Hello,

I build combat robots at home and need a bare chassis frame for my next one: four wheels, skid steered, with a free-turning shaft for each wheel. Motors, chains, batteries and armour come later, and I'll add their brackets in my own garage. I need one frame this year, quickly, so I can start driving.

Ready to fight, the robot weighs 35 kg, about 18 kg of that being drive, batteries and other load. The frame with shafts and bearings may weigh 12 kg. I already have the wheels: 260 mm diameter, 85 mm wide, 16 mm plain bore, to run at 580 mm track. Leave 170 mm of bare shaft outside the frame for each wheel and its clamps. Inside, each shaft needs 80 mm bare, with room for a sprocket 75 mm across its chain.

It must fit a 950 x 950 mm floor space, shafts included, and stand no taller than 380 mm on its wheels, with 65 mm ground clearance. The frame should reach 50 mm past the tyres at both ends, yet not touch a 35 degree ramp before they do. Inside, between the front and rear shafts, I want a bay 300 long, 350 wide and 200 high, open from above.

It should survive a flat landing at 4 g, the whole weight on one wheel with a sideways skid of 0.8 times that, and a 300 N shove on the top or nose, with nothing above half its yield stress. It lives indoors in arena dust. I must be able to change a shaft or bearing with hand tools.

I'd like to keep materials and bought parts under 200 euros. The workshop has saws, a lathe, a mill, drills, a bender, a press brake, MIG and TIG sets and a 3D printer. Laser cutting, casting, coating, metal stock and bearings are all available locally.

Regards,
Martin

# The design

**What the wheels and the ramp decide**

The wheels fix much of this. At 580 mm track and 85 mm width, the tyres' inner faces are 495 mm apart, so the frame has to stay inside that. I make it 440 mm wide. The wheels then hang outside on the ends of their shafts.

The alternative is a second frame outside the wheels, so that each shaft is held on both sides. Two more side frames are 3.8 m of tube, about 2.5 kg. The chassis comes to about 10 kg without them, so they would break the 12 kg limit. I accept the overhang and size for it.

Along the length, the bay needs 300 mm between the front and rear bearings. Each bearing block is 86 mm long, so a 436 mm wheelbase leaves 350 mm. The tyres then reach 348 mm from the middle. I put the nose at 415 mm, 67 mm beyond them.

A square-ended box fails on the ramp. Even with its nose only 50 mm past the tyre and 78 mm off the ground, 180 sin θ + 52 cos θ = 130 gives contact at 28 degrees. So the lower corners are cut away by 24 degree slopes that lift the nose by 66 mm. Now 197 sin θ − 14 cos θ = 130, which gives 45 degrees. I repeat the slopes at the top, which makes all eight one piece with one pair of saw settings. Each side is therefore an octagon: two rails 533.4 mm over their mitres, four slopes and two upright posts.

**Which tube**

Martin will add brackets in a garage, so I choose mild steel, which welds with the simplest equipment. It also suits his budget better than aluminium or alloy tube. One outside size, 16 mm square, serves the whole cage.

The 300 N shove sets the wall. At the middle of a top rail, taken as pinned at its ends, it gives 300 × 530 / 4 = 40 N m. A 1.5 mm wall has a section modulus of 362 mm³, so 110 MPa, just under half of S235's yield. A 1 mm wall would reach 151 MPa. Going up to 20 × 2 mm tube would add over 3 kg and break the mass limit.

**Carrying an overhung wheel**

The motors will drive from inside, so the shafts must turn with their wheels. Left and right turn separately, so there are four half shafts. Each runs in two bearings 125 mm apart, one on the side rail and one on an inner rail. The gap between bearing collars is 93 mm, enough for the sprocket.

The wheel's centre is 78 mm outside the outer bearing. With the whole 350 N on one wheel, that is 27.3 N m. The 280 N skid acts 130 mm lower and adds 36.4 N m. The total of 63.7 N m gives 159 MPa in a 16 mm shaft. Plain S235 bar would be well over half its yield. Drawn C45, at about 400 MPa, is under it. Drive torque hardly counts: a tyre carrying a quarter of the weight slips at 88 × 0.8 × 0.13 = 9 N m, or 11 MPa.

The shaft stays a plain bar as sold, with no shoulders, flats or grooves, so it can be drawn out sideways. It is 410 mm long. Opposite inner ends stand 20 mm apart, and about 195 mm is bare outside the blocks.

For bearings I compare bushes in welded lugs with bought pillow blocks. Bushes would need boring in line after welding. Pillow-block inserts sit in spherical seats and align themselves. Cast blocks weigh roughly 0.7 kg each, and eight of them would take the chassis over 12 kg. Pressed-steel blocks are 0.18 kg and cheaper. Their inserts have a rubber seal on each face against the arena dust. Two M5 cup-point screws in each inner ring hold the shaft endways, so four screws share the 280 N skid.

**Blocks above the rails, and a thread for them**

Hanging the blocks under the rails would give more ground clearance, but the robot would then stand over 400 mm tall. On top, it stands 335 mm.

Set directly on the rail, though, a block puts the shaft only 38 mm above the frame's underside. A sprocket beside the bottom cross tube could then be only 70 mm across. The rails also need a thread from somewhere: 1.5 mm of wall is too little for M8, and through bolts would crush the tube.

A tapped riser solves both. It is 14 mm high and lifts the shaft to 52 mm, which leaves room for 90 mm across the chain. I saw the risers from 22 × 14 mm bright flat, so the drawn faces set the height. The foot is 12 mm wide, so on a lengthwise rail its side welds lie over the tube's walls. The sides lean out by 8 degrees to a seat about as wide as the washer. The lowest 5 mm is drilled clear to keep the thread away from the weld. The M8 × 20 bolt ends 1.6 mm above the tube.

**Where the overhang ends up**

The outer bearing lifts its side rail while the inner one presses its inner rail down. The inner rails end on the two bottom cross tubes, which take the result as bending.

In the 4 g landing each inner rail end brings 218 N from its bearing and 180 N from the payload, 125 mm in from the side rail: 398 × 0.125 = 50 N m. One skidding wheel brings 63.7 / 0.125 = 510 N to a single inner rail, which is 45 N m, and the payload's own weight makes it 51. Ordinary 1.5 mm tube would see 140 MPa, over half of S235's yield. I use 2 mm wall in S355 here, at 115 MPa, and leave it undrilled. It takes only 0.8 m of special tube.

The endmost bolts of the inner blocks stand on the centre lines of these cross tubes, so half of each inner bearing's load goes straight into them.

**Welding it straight**

The tubes are sawn, 12 degrees at the rail corners and 33 at the posts, and MIG welded. For one frame, a saw, a drill press and a lathe are enough, with no dies or moulds. Closed tubes need to breathe during welding, so 3 mm vents open behind the cross tubes and under the eight risers nearest the bay. The gas leaves through those eight, since the risers go on last.

1. Weld each side frame flat on the table.
2. Weld the inner rails between the bottom cross tubes to make the floor.
3. Join the sides with the floor and six more cross tubes.
4. Bolt each pair of risers under a flat bar at 68 mm centres and weld them on.
5. Oil the bare steel.
6. Start the block bolts, then slide the shafts in from outside against a 20 mm gauge block.
7. Tighten the bolts, then the set screws.

The 9.5 mm holes in the block feet give 1.5 mm of play for welding error. There are no cables or hoses yet, and the open bay leaves their routes free.

**Against the email**

- **Mass, 12 kg:** met, about 10 kg.
- **Floor space, 950 × 950 mm:** met, 830 × 840 mm over the shaft ends.
- **Height on wheels, 380 mm:** met, 335 mm.
- **Ground clearance, 65 mm:** met, 78 mm.
- **Frame past the tyres, 50 mm:** met, 67 mm at both ends.
- **Ramp, 35 degrees:** met, 45 degrees.
- **Bay, 300 × 350 × 200 mm:** met, 350 × 408 × 225 mm, open from above between top cross tubes 488 mm apart.
- **Wheels, 16 mm bore at 580 mm track:** met. The tyre clears the block's foot by 23 mm.
- **Bare shaft outside, 170 mm:** met, about 195 mm.
- **Sprocket room, 80 mm long and 75 mm across:** met, 93 and 90 mm.
- **300 N on top or nose:** met by calculation, 110 MPa in the longest top tube, 300 × 408 / 4 / 362 = 85 MPa in a nose cross tube and 150 × 155 / 362 = 64 MPa in a slope, against 117.5 MPa allowed.
- **Landing and skid loads:** to be tested. The shaft and bottom cross tubes stay under half yield by the sums above. The side rail is closer: the 860 N lift at one outer block gives 109 MPa with pinned ends. The skid adds to that and the welded corners relieve it. With only 8 MPa in hand, both must be worked out before the tube is cut, and the bottom rails get a 2 mm wall if they go over. A payload hung at mid-length puts 360 × 0.504 / 4 + 109 × 0.068 = 53 N m on each inner rail in the landing. That is 146 MPa, over half yield; spread evenly, it is 83 MPa. So the brackets must spread it, or these rails need the cross tubes' 2 mm S355. The pressed caps, which hold that lift, also need a proof load.
- **Arena dust:** to be tested. Every insert is sealed on both faces, but the bare steel is only oiled. If it rusts, the cage needs paint.
- **Shaft and bearing change:** met with hand tools. The bolt heads have at least 198 mm free above them, enough for a socket and ratchet. Set-screw burrs must be filed off before a shaft is drawn out.
- **200 euros:** not costed. Pressed blocks, bar used as sold and one main tube size serve it. Metal, blocks and fasteners have to be priced locally before anything is ordered.

Two limits stay open until Martin says whether he can fight with them. This light cage is built for landings on its wheels, not for being thrown across an arena. And upside down it rests on its top rails with the tyres 75 mm off the floor, so it can't drive inverted.

design.py (build123d, millimetres) builds the pieces and their assembly, and ends with product, the parts list, where each made piece names the folder of its shop programs. Its other words: bodies: what moves as one, the first standing still; joins: how the copies of a body hold; joints: a tree, each at 0 in the pose drawn; order: each copy with the way it comes from, and how far; show: about six seconds of the product at work; carries: the load of its use; yearly: how many are made in a year; spec: the ratings, loads, sizes and flows of such a product.

FILE: design.py
"""Combat robot chassis: a welded cage of square tube, with four half shafts in eight pillow blocks."""
import math

from build123d import *


# Cage: x along it, y along the shafts, the bottom rails stand on z = 0
LENGTH = 830
WIDTH = 440
HEIGHT = 257
FLAT = 533.4  # 21 in: the top and bottom rails, over their mitres
SLOPE_ANGLE = 24
TUBE = 16
WALL = 1.5
HEAVY_WALL = 2  # the two bottom cross tubes, which take the wheels' overhang
TUBE_CORNER = 2
BEARING_SPAN = 125  # from a side rail to its inner rail
VENT = 3  # lets the welding gas out of the closed tubes, and out of the cage through the inner risers
VENT_INSET = 3.5  # keeps a post's vent clear of the mitre

# Half shafts: plain bright bar, which the inserts' cup points grip at any place and angle
WHEELBASE = 436
SHAFT_BAR = 16
SHAFT_D = SHAFT_BAR - 0.02  # the middle of h9: a slip fit in the inserts as the bar is sold
SHAFT_LENGTH = 410
SHAFT_GAP = 20  # between the inner ends of opposite shafts
SHAFT_CHAMFER = 1

# Risers: tapped pads welded on the rails, one under each block foot
RISER_HEIGHT = 14
RISER_FOOT = TUBE - 2 * TUBE_CORNER  # as wide as the tube's flat, so the side welds lie on its corners, over the walls
RISER_FLARE = 8  # each side leans out, to a seat as wide as the washer
RISER_LENGTH = 22  # bears the block's foot right up to the saddle's leg
RELIEF_D = 8.5  # keeps the thread out of the weld's heat
RELIEF_DEPTH = 5
EDGE_BREAK = 0.4

# Pressed-steel pillow block SBPP202: stock bolt pitch, centre height, foot and holes
BOLT_PITCH = 68
CENTRE_HEIGHT = 22.2
FOOT_LENGTH = 86
FOOT_WIDTH = 25
FOOT_CORNER = 2.5
SHEET = 2
FOOT_HOLE = 9.5  # its play round the bolt takes up the welding tolerance
CAP_D = 46
CAP_WIDTH = 18.6
CAP_LIP = 4.5  # how far the cap's edges turn in past the seat
CAP_BEND = 6  # from leg to foot
SEAT_WIDTH = 12.6
SADDLE_FOOT = 37  # the saddle's two legs rise from the feet, and the cradle hangs between them
SADDLE_TOP = 21
SADDLE_HEIGHT = 11

# Its insert bearing SB202, in the 16 mm bore
BORE = SHAFT_BAR
SPHERE = 40
OUTER_WIDTH = 12
OUTER_BORE = 32.5
INNER_D = 22.5
INNER_WIDTH = 22
BALL = 7
BALLS = 8
BALL_CIRCLE = 27.5
GROOVE = 7.05
RETAINER_WIDTH = 2.4
RETAINER_THICK = 1.2
SEAL_D = 34.5
SEAL_THICK = 1.2
SEAL_SQUEEZE = 0.2  # of its lip on the inner ring
SEAL_AT = 4.4  # its inner face from the balls' plane
SET_SCREW_AT = 12  # from the balls' plane
SET_SCREW_ANGLES = (0, 90)

# Fasteners
BOLT_D, BOLT_THREAD, BOLT_LENGTH, BOLT_FLATS, BOLT_HEAD = 8, 1.25, 20, 13, 5.3  # ISO 4017 M8 x 20
WASHER_BORE, WASHER_D, WASHER_THICK = 8.4, 16, 1.6  # ISO 7089 M8
LOCK_D, LOCK_THICK, LOCK_SECTION, LOCK_SPLIT = 14.8, 2, 3, 0.5  # DIN 127 B M8
SET_D, SET_THREAD, SET_LENGTH, SET_KEY, SET_SOCKET = 5, 0.8, 4, 2.5, 1.5  # ISO 4029 M5 x 4
SET_CUP, SET_POINT_ANGLE = 2.5, 120

# Worked out: a side frame's centre lines, about its middle
RAIL_MITRE = SLOPE_ANGLE / 2
POST_MITRE = (90 - SLOPE_ANGLE) / 2
POST_X = (LENGTH - TUBE) / 2
RAIL_Z = (HEIGHT - TUBE) / 2
RAIL_LENGTH = FLAT - TUBE * math.tan(math.radians(RAIL_MITRE))
SLOPE_RUN = POST_X - RAIL_LENGTH / 2
SLOPE_LENGTH = SLOPE_RUN / math.cos(math.radians(SLOPE_ANGLE))
POST_LENGTH = 2 * (RAIL_Z - SLOPE_RUN * math.tan(math.radians(SLOPE_ANGLE)))

# Worked out: cross tubes, rails and what stands on them
SIDE_Y = (WIDTH - TUBE) / 2
INNER_Y = SIDE_Y - BEARING_SPAN
AXLE_X = WHEELBASE / 2
CROSS_X = AXLE_X + BOLT_PITCH / 2  # the outermost bolts stand on the bottom cross tubes
INNER_BOLT_X = AXLE_X - BOLT_PITCH / 2
END_CROSS_Z = POST_LENGTH / 2 + TUBE / 2 * math.tan(math.radians(POST_MITRE)) - TUBE / 2  # flush with the corner
CROSS_LENGTH = WIDTH - 2 * TUBE
INNER_RAIL_LENGTH = 2 * CROSS_X - TUBE
RISER_SEAT = RISER_FOOT + 2 * RISER_HEIGHT * math.tan(math.radians(RISER_FLARE))
RISER_END = RISER_FOOT / 2  # past its bolt, to the edge of the cross tube's flat
BLOCK_Z = TUBE + RISER_HEIGHT
AXLE_Z = BLOCK_Z + CENTRE_HEIGHT

# Vents along each tube, from its middle; the bottom cross tubes have none
RAIL_VENTS = (-CROSS_X, CROSS_X)
POST_VENTS = (VENT_INSET - END_CROSS_Z, END_CROSS_Z - VENT_INSET)
RISER_VENTS = (-INNER_BOLT_X, INNER_BOLT_X)

# Along a shaft, from its inner end; the two collars face each other
BEARINGS_AT = (INNER_Y - SHAFT_GAP / 2, SIDE_Y - SHAFT_GAP / 2)

ON_FLOOR = (Align.CENTER, Align.CENTER, Align.MIN)
HANGING = (Align.CENTER, Align.CENTER, Align.MAX)


def square_tube(length, mitres=(0, 0), wall=WALL, side_vents=(), top_vents=()):
    """Along X about its middle. The mitres shorten the +Y side, which has the top vents; side vents are in the +Z side."""
    with BuildPart() as tube:
        with BuildSketch(Plane.YZ):
            RectangleRounded(TUBE, TUBE, TUBE_CORNER)
            if wall < TUBE_CORNER:
                RectangleRounded(TUBE - 2 * wall, TUBE - 2 * wall, TUBE_CORNER - wall, mode=Mode.SUBTRACT)
            else:
                Rectangle(TUBE - 2 * wall, TUBE - 2 * wall, mode=Mode.SUBTRACT)
        extrude(amount=length / 2 + TUBE, both=True)
        for end, mitre in zip((-1, 1), map(math.radians, mitres)):
            cut = Plane((end * length / 2, 0, 0), z_dir=(end * math.cos(mitre), math.sin(mitre), 0))
            split(bisect_by=cut, keep=Keep.BOTTOM)
        for x in top_vents:
            with Locations(Plane((x, TUBE / 2, 0), z_dir=(0, 1, 0))):
                Hole(VENT / 2, depth=2 * wall)
        for x in side_vents:
            with Locations((x, 0, TUBE / 2)):
                Hole(VENT / 2, depth=2 * wall)
    return tube.part


def make_top_rail():
    return square_tube(RAIL_LENGTH, (RAIL_MITRE, RAIL_MITRE), side_vents=RAIL_VENTS)


def make_bottom_rail():
    return square_tube(RAIL_LENGTH, (RAIL_MITRE, RAIL_MITRE), side_vents=RAIL_VENTS, top_vents=RISER_VENTS)


def make_slope():
    return square_tube(SLOPE_LENGTH, (RAIL_MITRE, POST_MITRE))


def make_end_post():
    return square_tube(POST_LENGTH, (POST_MITRE, POST_MITRE), side_vents=POST_VENTS)


def make_cross_tube():
    return square_tube(CROSS_LENGTH)


def make_bottom_cross_tube():
    return square_tube(CROSS_LENGTH, wall=HEAVY_WALL)


def make_inner_rail():
    return square_tube(INNER_RAIL_LENGTH, top_vents=RISER_VENTS)


def make_riser():
    """Stands on z = 0 about its M8 thread, and reaches along -X toward the bearing."""
    with BuildPart() as riser:
        with BuildSketch(Plane.YZ.offset(RISER_END)):
            Polygon((-RISER_FOOT / 2, 0), (RISER_FOOT / 2, 0), (RISER_SEAT / 2, RISER_HEIGHT), (-RISER_SEAT / 2, RISER_HEIGHT), align=None)
        extrude(amount=-RISER_LENGTH)
        with Locations((0, 0, RISER_HEIGHT)):
            CounterSinkHole(BOLT_D / 2, BOLT_D / 2 + EDGE_BREAK, counter_sink_angle=90)
        Cylinder(RELIEF_D / 2, RELIEF_DEPTH, align=ON_FLOOR, mode=Mode.SUBTRACT)
    return riser.part


def make_half_shaft():
    """Along Z from its inner end."""
    with BuildPart() as shaft:
        Cylinder(SHAFT_D / 2, SHAFT_LENGTH, align=ON_FLOOR)
        chamfer(shaft.edges().filter_by(GeomType.CIRCLE), SHAFT_CHAMFER)
    return shaft.part


def cap_section(plane, crown):
    """Across the cap's strap, y outward from the seat. crown is 1 round the bearing and 0 on the flat foot."""

    def blend(flat, crowned):
        return Vector(flat) * (1 - crown) + Vector(crowned) * crown

    steps = 8
    back = [
        blend(
            (FOOT_WIDTH * (0.5 - k / steps), SHEET),
            (CAP_WIDTH / 2 * math.cos(k * math.pi / steps), (CAP_LIP + (CAP_D - SPHERE) / 2) * math.sin(k * math.pi / steps) - CAP_LIP),
        )
        for k in range(steps + 1)
    ]
    sag = SPHERE / 2 - math.sqrt(SPHERE**2 - SEAT_WIDTH**2) / 2
    lips = [blend((side * FOOT_WIDTH / 2, 0), (side * (CAP_WIDTH / 2 - SHEET), -CAP_LIP)) for side in (1, -1)]
    seat = [Vector(side * SEAT_WIDTH / 2, -sag * crown) for side in (1, -1)]
    edges = [Edge.make_spline(back), Edge.make_three_point_arc(seat[1], (0, 0), seat[0]) if crown else Edge.make_line(seat[1], seat[0])]
    for rim, lip, seat_edge in zip((back[0], back[-1]), lips, seat):
        edges += [Edge.make_line(rim, lip), Edge.make_line(lip, seat_edge)]
    return plane * Face(Wire(edges))


def cap_plane(x, z, lean=0):
    """Square to the strap at (x, z), where it has turned by lean from leg toward foot."""
    return Plane((x, 0, z), x_dir=(0, 1, 0), z_dir=(math.sin(math.radians(lean)), 0, -math.cos(math.radians(lean))))


def make_block_cap():
    """Like the base, it is drawn with the block standing on z = 0 and the shaft along Y."""
    leg_x, bend_z = SPHERE / 2, SHEET + CAP_BEND
    foot_x = leg_x + CAP_BEND
    arch = cap_section(cap_plane(leg_x, CENTRE_HEIGHT), 1)
    leg = [cap_section(cap_plane(leg_x, z), crown) for z, crown in ((bend_z + CAP_BEND, 1), (bend_z + CAP_BEND / 2, 0.97))]
    for lean, crown in ((0, 0.85), (30, 0.52), (60, 0.14), (90, 0)):
        x, z = foot_x - CAP_BEND * math.cos(math.radians(lean)), bend_z - CAP_BEND * math.sin(math.radians(lean))
        leg.append(cap_section(cap_plane(x, z, lean), crown))
    with BuildPart() as cap:
        with BuildSketch(Plane.XY.offset(SHEET)) as foot:
            with Locations((foot_x, 0)):
                Rectangle(FOOT_LENGTH / 2 - foot_x, FOOT_WIDTH, align=(Align.MIN, Align.CENTER))
            fillet(foot.vertices().group_by(Axis.X)[-1], FOOT_CORNER)
            with Locations((BOLT_PITCH / 2, 0)):
                Circle(FOOT_HOLE / 2, mode=Mode.SUBTRACT)
        extrude(amount=SHEET)
        loft(leg)
        extrude(arch, amount=CENTRE_HEIGHT - bend_z - CAP_BEND, dir=(0, 0, -1))
        mirror(about=Plane.YZ)
        revolve(arch, Axis((0, 0, CENTRE_HEIGHT), (0, -1, 0)), 180)
    return cap.part


def make_block_base():
    """One pressed strip: it stands on its two feet, and its cradle clears the mounting face."""
    foot_x, waist = SPHERE / 2 + CAP_BEND, (FOOT_WIDTH - CAP_WIDTH) / 2
    leg_angle = math.atan2(SADDLE_HEIGHT - SHEET, (SADDLE_FOOT - SADDLE_TOP) / 2)
    heel_x = SADDLE_FOOT / 2 - SHEET * math.tan(leg_angle / 2)  # where a leg's underside leaves the foot
    shaft_axis = Axis((0, 0, CENTRE_HEIGHT), (0, 1, 0))
    with BuildPart() as hollow:  # under the legs and round the cradle
        with BuildSketch(Plane.XZ):
            Polygon((-heel_x, 0), (heel_x, 0), (0, heel_x * math.tan(leg_angle)), align=None)
        extrude(amount=FOOT_WIDTH, both=True)
        with BuildSketch(Plane.XY.offset(CENTRE_HEIGHT)):
            Circle(SPHERE / 2 + SHEET)
            split(bisect_by=Plane.YZ)
        revolve(axis=shaft_axis, mode=Mode.SUBTRACT)
    with BuildPart() as base:
        with BuildSketch():
            RectangleRounded(FOOT_LENGTH, FOOT_WIDTH, FOOT_CORNER)
            for side in (1, -1):
                with Locations(Rot(0, 0, 90 - 90 * side) * Pos(0, FOOT_WIDTH / 2)):
                    Polygon((-foot_x, 0), (-SADDLE_FOOT / 2, -waist), (SADDLE_FOOT / 2, -waist), (foot_x, 0), align=None, mode=Mode.SUBTRACT)
            with GridLocations(BOLT_PITCH, 0, 2, 1):
                Circle(FOOT_HOLE / 2, mode=Mode.SUBTRACT)
        extrude(amount=SHEET)
        with BuildSketch(Plane.XZ):
            Polygon((-SADDLE_FOOT / 2, SHEET), (SADDLE_FOOT / 2, SHEET), (SADDLE_TOP / 2, SADDLE_HEIGHT), (-SADDLE_TOP / 2, SADDLE_HEIGHT), align=None)
        extrude(amount=CAP_WIDTH / 2, both=True)
        add(hollow.part, mode=Mode.SUBTRACT)
        with BuildSketch(Plane.XY.offset(CENTRE_HEIGHT)):  # spherical seat between two lips
            Circle(SPHERE / 2)
            Rectangle(2 * SPHERE, SEAT_WIDTH, mode=Mode.INTERSECT)
            Rectangle(SPHERE - 2 * CAP_LIP, FOOT_WIDTH)
            split(bisect_by=Plane.YZ)
        revolve(axis=shaft_axis, mode=Mode.SUBTRACT)
    return base.part


def make_outer_ring():
    """The insert's parts lie about Z, with the balls on z = 0 and the collar toward +Z."""
    with BuildPart() as ring:
        with BuildSketch(Plane.XZ):
            Circle(SPHERE / 2)
            with Locations((OUTER_BORE / 2, 0)):
                Rectangle(SPHERE, OUTER_WIDTH, align=(Align.MIN, Align.CENTER), mode=Mode.INTERSECT)
            with Locations((BALL_CIRCLE / 2, 0)):
                Circle(GROOVE / 2, mode=Mode.SUBTRACT)
            with GridLocations(0, 2 * SEAL_AT + OUTER_WIDTH, 1, 2):  # seal recesses
                Rectangle(SEAL_D, OUTER_WIDTH, mode=Mode.SUBTRACT)
        revolve(axis=Axis.Z)
    return ring.part


def make_inner_ring():
    with BuildPart() as ring:
        with BuildSketch(Plane.XZ) as section:
            with Locations((BORE / 2, -OUTER_WIDTH / 2)):
                Rectangle((INNER_D - BORE) / 2, INNER_WIDTH, align=(Align.MIN, Align.MIN))
            chamfer(section.vertices(), EDGE_BREAK)
            with Locations((BALL_CIRCLE / 2, 0)):
                Circle(GROOVE / 2, mode=Mode.SUBTRACT)
        revolve(axis=Axis.Z)
        with Locations(*[Pos(0, 0, SET_SCREW_AT) * Rot(0, 0, angle) * Rot(0, 90, 0) for angle in SET_SCREW_ANGLES]):
            Cylinder(SET_D / 2, INNER_D, align=ON_FLOOR, mode=Mode.SUBTRACT)
    return ring.part


def make_ball_set():
    """The balls in their ribbon retainer."""
    with BuildPart() as balls:
        Cylinder((BALL_CIRCLE + RETAINER_WIDTH) / 2, RETAINER_THICK)
        Hole((BALL_CIRCLE - RETAINER_WIDTH) / 2)
        with PolarLocations(BALL_CIRCLE / 2, BALLS):
            Sphere(BALL / 2)
    return balls.part


def make_seal():
    with BuildPart() as seal:
        Cylinder(SEAL_D / 2, SEAL_THICK)
        Hole(INNER_D / 2 - SEAL_SQUEEZE)
    return seal.part


def make_set_screw():
    rise = math.tan(math.radians(90 - SET_POINT_ANGLE / 2))
    point = (SET_D - SET_CUP) / 2 * rise
    with BuildPart() as screw:
        Cylinder(SET_D / 2, SET_LENGTH - point, align=HANGING)
        with Locations((0, 0, -SET_LENGTH)):  # cup point
            Cone(SET_CUP / 2, SET_D / 2, point, align=ON_FLOOR)
            Cone(SET_CUP / 2, 0, SET_CUP / 2 * rise, align=ON_FLOOR, mode=Mode.SUBTRACT)
        with BuildSketch():
            RegularPolygon(SET_KEY / 2, 6, major_radius=False)
        extrude(amount=-SET_SOCKET, mode=Mode.SUBTRACT)
    return screw.part


def make_bolt():
    with BuildPart() as bolt:
        with BuildSketch():
            RegularPolygon(BOLT_FLATS / 2, 6, major_radius=False)
        extrude(amount=BOLT_HEAD)
        Cone(BOLT_FLATS / 2 + BOLT_HEAD * math.tan(math.radians(60)), BOLT_FLATS / 2 - 0.2, BOLT_HEAD, align=ON_FLOOR, mode=Mode.INTERSECT)
        Cylinder(BOLT_D / 2, BOLT_LENGTH, align=HANGING)
        chamfer(bolt.edges().sort_by(Axis.Z)[0], BOLT_THREAD / 2)
    return bolt.part


def make_washer():
    with BuildPart() as washer:
        Cylinder(WASHER_D / 2, WASHER_THICK, align=ON_FLOOR)
        Hole(WASHER_BORE / 2)
    return washer.part


def make_spring_washer():
    with BuildPart() as washer:
        Cylinder(LOCK_D / 2, LOCK_THICK, align=ON_FLOOR)
        Hole(LOCK_D / 2 - LOCK_SECTION)
        with Locations(Location((LOCK_D / 2, 0, LOCK_THICK / 2), (30, 0, 0))):
            Box(LOCK_D, LOCK_SPLIT, 4 * LOCK_THICK, mode=Mode.SUBTRACT)
    return washer.part


# Side frames, right then left: each is laid out in its own XY plane, with Z toward the cage's inside
SIDES = [Rot(0, 0, turn) * Pos(0, SIDE_Y, HEIGHT / 2) * Rot(90, 0, 0) for turn in (180, 0)]
CORNERS = [Rot(0, 0, 0), Rot(180, 0, 0), Rot(0, 180, 0), Rot(0, 0, 180)]  # lower and upper at one end, then at the other
SLOPE_PLACE = Pos(RAIL_LENGTH / 2, -RAIL_Z) * Rot(0, 0, SLOPE_ANGLE) * Pos(SLOPE_LENGTH / 2, 0)
ALONG, ACROSS = Rot(90, 0, 0), Rot(0, 0, 90) * Rot(90, 0, 0)  # a tube with its +Y side on top
CROSS_PLACES = [(CROSS_X, HEIGHT - TUBE / 2), (POST_X, HEIGHT / 2 + END_CROSS_Z), (POST_X, HEIGHT / 2 - END_CROSS_Z)]

# Axles: which end and which side of the cage; each has its inner block, then its outer one
AXLES = {"front left": (1, 1), "front right": (1, -1), "rear right": (-1, -1), "rear left": (-1, 1)}
SHAFTS = [Plane((end * AXLE_X, side * SHAFT_GAP / 2, AXLE_Z), x_dir=(0, 0, 1), z_dir=(0, side, 0)).location for end, side in AXLES.values()]
TURNED_ROUND = Rot(0, 0, sum(SET_SCREW_ANGLES)) * Rot(180, 0, 0)  # collar inward, its set screws in line with the other collar's
INSERTS = [shaft * Pos(0, 0, z) * way for shaft in SHAFTS for z, way in zip(BEARINGS_AT, (Rot(0, 0, 0), TURNED_ROUND))]
BLOCKS = [Pos(end * AXLE_X, side * y, BLOCK_Z) for end, side in AXLES.values() for y in (INNER_Y, SIDE_Y)]
FEET = [block * Rot(0, 0, turn) * Pos(BOLT_PITCH / 2, 0, 0) for block in BLOCKS for turn in (180, 0)]
SET_SCREWS = [insert * Rot(0, 0, angle) * Pos(SHAFT_D / 2 + SET_LENGTH, 0, SET_SCREW_AT) * Rot(0, 90, 0) for insert in INSERTS for angle in SET_SCREW_ANGLES]

if __name__ == "__main__":
    top_rail, bottom_rail, slope, end_post = make_top_rail(), make_bottom_rail(), make_slope(), make_end_post()
    cross_tube, bottom_cross_tube, inner_rail = make_cross_tube(), make_bottom_cross_tube(), make_inner_rail()
    riser, half_shaft = make_riser(), make_half_shaft()
    block_base, block_cap = make_block_base(), make_block_cap()
    outer_ring, inner_ring, ball_set, seal = make_outer_ring(), make_inner_ring(), make_ball_set(), make_seal()
    set_screw, bolt, washer, spring_washer = make_set_screw(), make_bolt(), make_washer(), make_spring_washer()
    assembly = Compound(children=[
        *[side * Pos(0, -RAIL_Z) * bottom_rail for side in SIDES],  # Bottom rail
        *[side * Rot(0, 0, 180) * Pos(0, -RAIL_Z) * top_rail for side in SIDES],  # Top rail
        *[side * corner * SLOPE_PLACE * slope for side in SIDES for corner in CORNERS],  # Slope
        *[side * Rot(0, 0, turn) * Pos(0, -POST_X) * end_post for side in SIDES for turn in (90, -90)],  # End post
        *[Pos(end * x, 0, z) * ACROSS * cross_tube for end in (1, -1) for x, z in CROSS_PLACES],  # Cross tube
        *[Pos(end * CROSS_X, 0, TUBE / 2) * ACROSS * bottom_cross_tube for end in (1, -1)],  # Bottom cross tube
        *[Pos(0, side * INNER_Y, TUBE / 2) * ALONG * inner_rail for side in (-1, 1)],  # Inner rail
        *[foot * Pos(0, 0, -RISER_HEIGHT) * riser for foot in FEET],  # Riser
        *[block * block_base for block in BLOCKS],  # Block base
        *[block * block_cap for block in BLOCKS],  # Block cap
        *[insert * outer_ring for insert in INSERTS],  # Outer ring
        *[insert * inner_ring for insert in INSERTS],  # Inner ring
        *[insert * ball_set for insert in INSERTS],  # Ball set
        *[insert * Pos(0, 0, way * (SEAL_AT + SEAL_THICK / 2)) * seal for insert in INSERTS for way in (-1, 1)],  # Seal
        *[foot * Pos(0, 0, 2 * SHEET) * washer for foot in FEET],  # Washer
        *[foot * Pos(0, 0, 2 * SHEET + WASHER_THICK) * spring_washer for foot in FEET],  # Spring washer
        *[foot * Pos(0, 0, 2 * SHEET + WASHER_THICK + LOCK_THICK) * bolt for foot in FEET],  # Bolt
        *[place * half_shaft for place in SHAFTS],  # Half shaft
        *[place * set_screw for place in SET_SCREWS],  # Set screw
    ])


def copies(name, *numbers):
    return [f"{name}-{n}" for n in numbers]


def side_ring(side):
    """The eight tubes of side frame 1 (right) or 2 (left), in order round it."""
    slopes, posts = copies("Slope", *range(4 * side - 3, 4 * side + 1)), copies("End post", 2 * side - 1, 2 * side)
    return [f"Bottom rail-{side}", slopes[0], posts[0], slopes[1], f"Top rail-{side}", slopes[3], posts[1], slopes[2]]


def under_riser(foot):
    """The tubes that carry the riser of this block foot: on a bottom cross tube it reaches over onto the inner rail."""
    x, y, _ = foot.position
    if math.isclose(abs(y), SIDE_Y):
        return copies("Bottom rail", 1 + (y > 0))
    inner_rail = copies("Inner rail", 1 + (y > 0))
    return copies("Bottom cross tube", 1 + (x < 0)) + inner_rail if math.isclose(abs(x), CROSS_X) else inner_rail


def welds():
    """MIG all round."""
    # The beads, and dressing them flush by hand on the mitres' outer faces and under the risers, are not drawn
    pairs = [(f"Riser-{n}", tube) for n, foot in enumerate(FEET, 1) for tube in under_riser(foot)]
    pairs += [(rail, cross) for rail in copies("Inner rail", 1, 2) for cross in copies("Bottom cross tube", 1, 2)]
    for side in (1, 2):
        ring = side_ring(side)
        pairs += zip(ring, ring[1:] + ring[:1])
        pairs += [(cross, f"Bottom rail-{side}") for cross in copies("Bottom cross tube", 1, 2)]
        pairs += [(cross, f"Top rail-{side}") for cross in copies("Cross tube", 1, 4)]
    for post, upper, lower in ((1, 5, 6), (2, 2, 3), (3, 2, 3), (4, 5, 6)):  # an end cross tube lies across the mitre of post and slope
        for cross, slope in ((upper, 2 * post), (lower, 2 * post - 1)):
            pairs += [(f"Cross tube-{cross}", f"End post-{post}"), (f"Cross tube-{cross}", f"Slope-{slope}")]
    return [[*pair, "weld"] for pair in pairs]


def block_parts(n):
    return [f"{name}-{n}" for name in ("Block base", "Block cap", "Outer ring", "Inner ring", "Ball set")] + copies("Seal", 2 * n - 1, 2 * n)


def order():
    up, sixteen = [0, 0, 1], range(1, len(FEET) + 1)
    steps = [
        {"group": name, "steps": [{"put": [tube], "from": [0, way, 0], "travel": 30} for tube in side_ring(side)]}
        for name, side, way in (("right side", 1, 1), ("left side", 2, -1))
    ]
    steps += [
        # The inner rails space the bottom cross tubes, so no sawn length has to enter a welded gap
        {"group": "floor", "steps": [
            {"put": ["Bottom cross tube-2"]},
            {"put": copies("Inner rail", 1, 2), "from": [1, 0, 0], "travel": 30},
            {"put": ["Bottom cross tube-1"], "from": [1, 0, 0], "travel": 30},
        ]},
        {"put": ["@right side"]},
        {"put": ["@floor"], "from": [0, 1, 0], "travel": 30},
        {"put": copies("Cross tube", *range(1, 7)), "from": [0, 1, 0], "travel": 30},
        {"put": ["@left side"], "from": [0, 1, 0], "travel": 30},
        # The risers come tapped. Each pair is bolted under a flat jig bar, which spaces and levels it while it is welded
        {"put": copies("Riser", *sixteen), "from": up, "travel": 30},
        *[{"put": block_parts(n), "from": up, "travel": 40} for n in range(1, len(BLOCKS) + 1)],
        # Under the top tubes the heads have 198 free: room for a compact straight driver (179 with its bit)
        # The bolts are only started here, and tightened once the shafts have aligned the inserts
        *[{"put": copies(name, *sixteen), "from": up, "travel": 40} for name in ("Washer", "Spring washer", "Bolt")],
        # Each shaft is pushed home against a gauge block, as thick as the gap, clamped to the middle of the bottom cross tube
        *[{"put": [f"Half shaft-{n}"], "from": [0, side, 0], "travel": WIDTH / 2 + 20} for n, (_, side) in enumerate(AXLES.values(), 1)],
        *[{"put": [f"Set screw-{n}"], "from": list(Plane(place).z_dir), "travel": 12} for n, place in enumerate(SET_SCREWS, 1)],
    ]
    return steps


def tube_piece(folder, material="mild steel S235"):
    return {"folder": folder, "material": material, "finish": "#59554d steel"}  # bare tube, oiled


def block_piece(material, finish, grams):
    return {"bought": "pressed-steel pillow block SBPP202 with 16 mm insert, shaft 16, 22.2 high, bolts 68 apart", "material": material, "finish": finish, "grams": grams}


def wheel_turns(left, right):
    return {name: left if side > 0 else right for name, (_, side) in AXLES.items()}


GROSS_NEWTONS = 350  # the finished robot, estimated; all of it on each wheel is a flat landing at 4 g
SKID_NEWTONS = 0.8 * GROSS_NEWTONS  # a tyre under that load slips sideways
WHEEL_Y = 290  # half the track
TYRE_D = 260

product = {
    "name": "Combat robot chassis frame",
    "yearly": 1,  # a home builder's one-off
    "pieces": {
        "Bottom rail": tube_piece("bottom_rail"),
        "Top rail": tube_piece("top_rail"),
        "Slope": tube_piece("slope"),
        "End post": tube_piece("end_post"),
        "Cross tube": tube_piece("cross_tube"),
        "Bottom cross tube": tube_piece("bottom_cross_tube", "structural steel S355"),
        "Inner rail": tube_piece("inner_rail"),
        "Riser": {
            **tube_piece("riser"),
            "threads": [{"male": False, "d": BOLT_D, "pitch": BOLT_THREAD, "from": [0, 0, RISER_HEIGHT], "to": [0, 0, RELIEF_DEPTH]}],
        },
        "Half shaft": {"folder": "half_shaft", "material": "steel C45", "finish": "#756d5e steel"},
        "Block base": block_piece("steel DC01", "zinc steel", 45),
        "Block cap": block_piece("steel DC01", "zinc steel", 55),
        "Outer ring": block_piece("bearing steel 100Cr6", "bright steel", 31),
        "Inner ring": {
            **block_piece("bearing steel 100Cr6", "bright steel", 32),
            "threads": [
                {"male": False, "d": SET_D, "pitch": SET_THREAD, "from": [INNER_D / 2 * c, INNER_D / 2 * s, SET_SCREW_AT], "to": [BORE / 2 * c, BORE / 2 * s, SET_SCREW_AT]}
                for c, s in ((math.cos(a), math.sin(a)) for a in map(math.radians, SET_SCREW_ANGLES))
            ],
        },
        "Ball set": block_piece("bearing steel 100Cr6", "bright steel", 12),
        "Seal": block_piece("rubber NBR", "black rubber", 1.5),
        "Washer": {"bought": "ISO7089 M8", "finish": "zinc steel"},
        "Spring washer": {"bought": "spring lock washer M8, DIN 127 B, 8.1 x 14.8 x 2", "material": "zinc steel", "finish": "zinc steel", "grams": 1.6},
        "Bolt": {"bought": "ISO4017 M8x20", "finish": "zinc steel"},
        # The set screws come in the block's collar, backed off; they are listed apart to be run down on the shaft
        "Set screw": {
            "bought": "cup-point socket set screw M5 x 4, ISO 4029 45H", "material": "alloy steel 42CrMo4", "finish": "blackened steel", "grams": 0.5,
            "threads": [{"male": True, "d": SET_D, "pitch": SET_THREAD, "from": [0, 0, 0], "to": [0, 0, -SET_LENGTH]}],
        },
    },
    "bodies": {
        "cage": side_ring(1),
        **{
            f"{name} shaft": [f"Half shaft-{n}", *copies("Inner ring", 2 * n - 1, 2 * n), *copies("Set screw", *range(4 * n - 3, 4 * n + 1))]
            for n, name in enumerate(AXLES, 1)
        },
    },
    "joins": welds(),
    # Four bare axes: the chassis has no motors, chains or wiring, so it lists no drives or cables
    "joints": [
        {"name": name, "type": "hinge", "on": "cage", "moves": f"{name} shaft", "at": [end * AXLE_X, side * SIDE_Y, AXLE_Z], "axis": [0, 1, 0]}
        for name, (end, side) in AXLES.items()
    ],
    "order": order(),
    "show": [
        {"move": wheel_turns(720, 720), "seconds": 2},
        {"move": wheel_turns(360, 1080), "seconds": 2},
        {"move": wheel_turns(0, 0), "seconds": 2},
    ],
    # Drive, batteries and load, estimated; in use the wheels bear it, not the floor under the rails
    "carries": [{"on": copies("Inner rail", 1, 2), "newtons": 180}],
    "spec": {
        "size": [LENGTH, SHAFT_GAP + 2 * SHAFT_LENGTH, HEIGHT],
        "grams": 10000,
        # Each wheel's push is met by the weight of the finished robot in the cage; only the push is listed
        "loads": [
            {"on": f"Half shaft-{n}", "newtons": newtons, "way": way, "at": [end * AXLE_X, side * WHEEL_Y, z]}
            for n, (end, side) in enumerate(AXLES.values(), 1)
            for newtons, way, z in ((GROSS_NEWTONS, [0, 0, 1], AXLE_Z), (SKID_NEWTONS, [0, side, 0], AXLE_Z - TYRE_D / 2))
        ],
    },
}
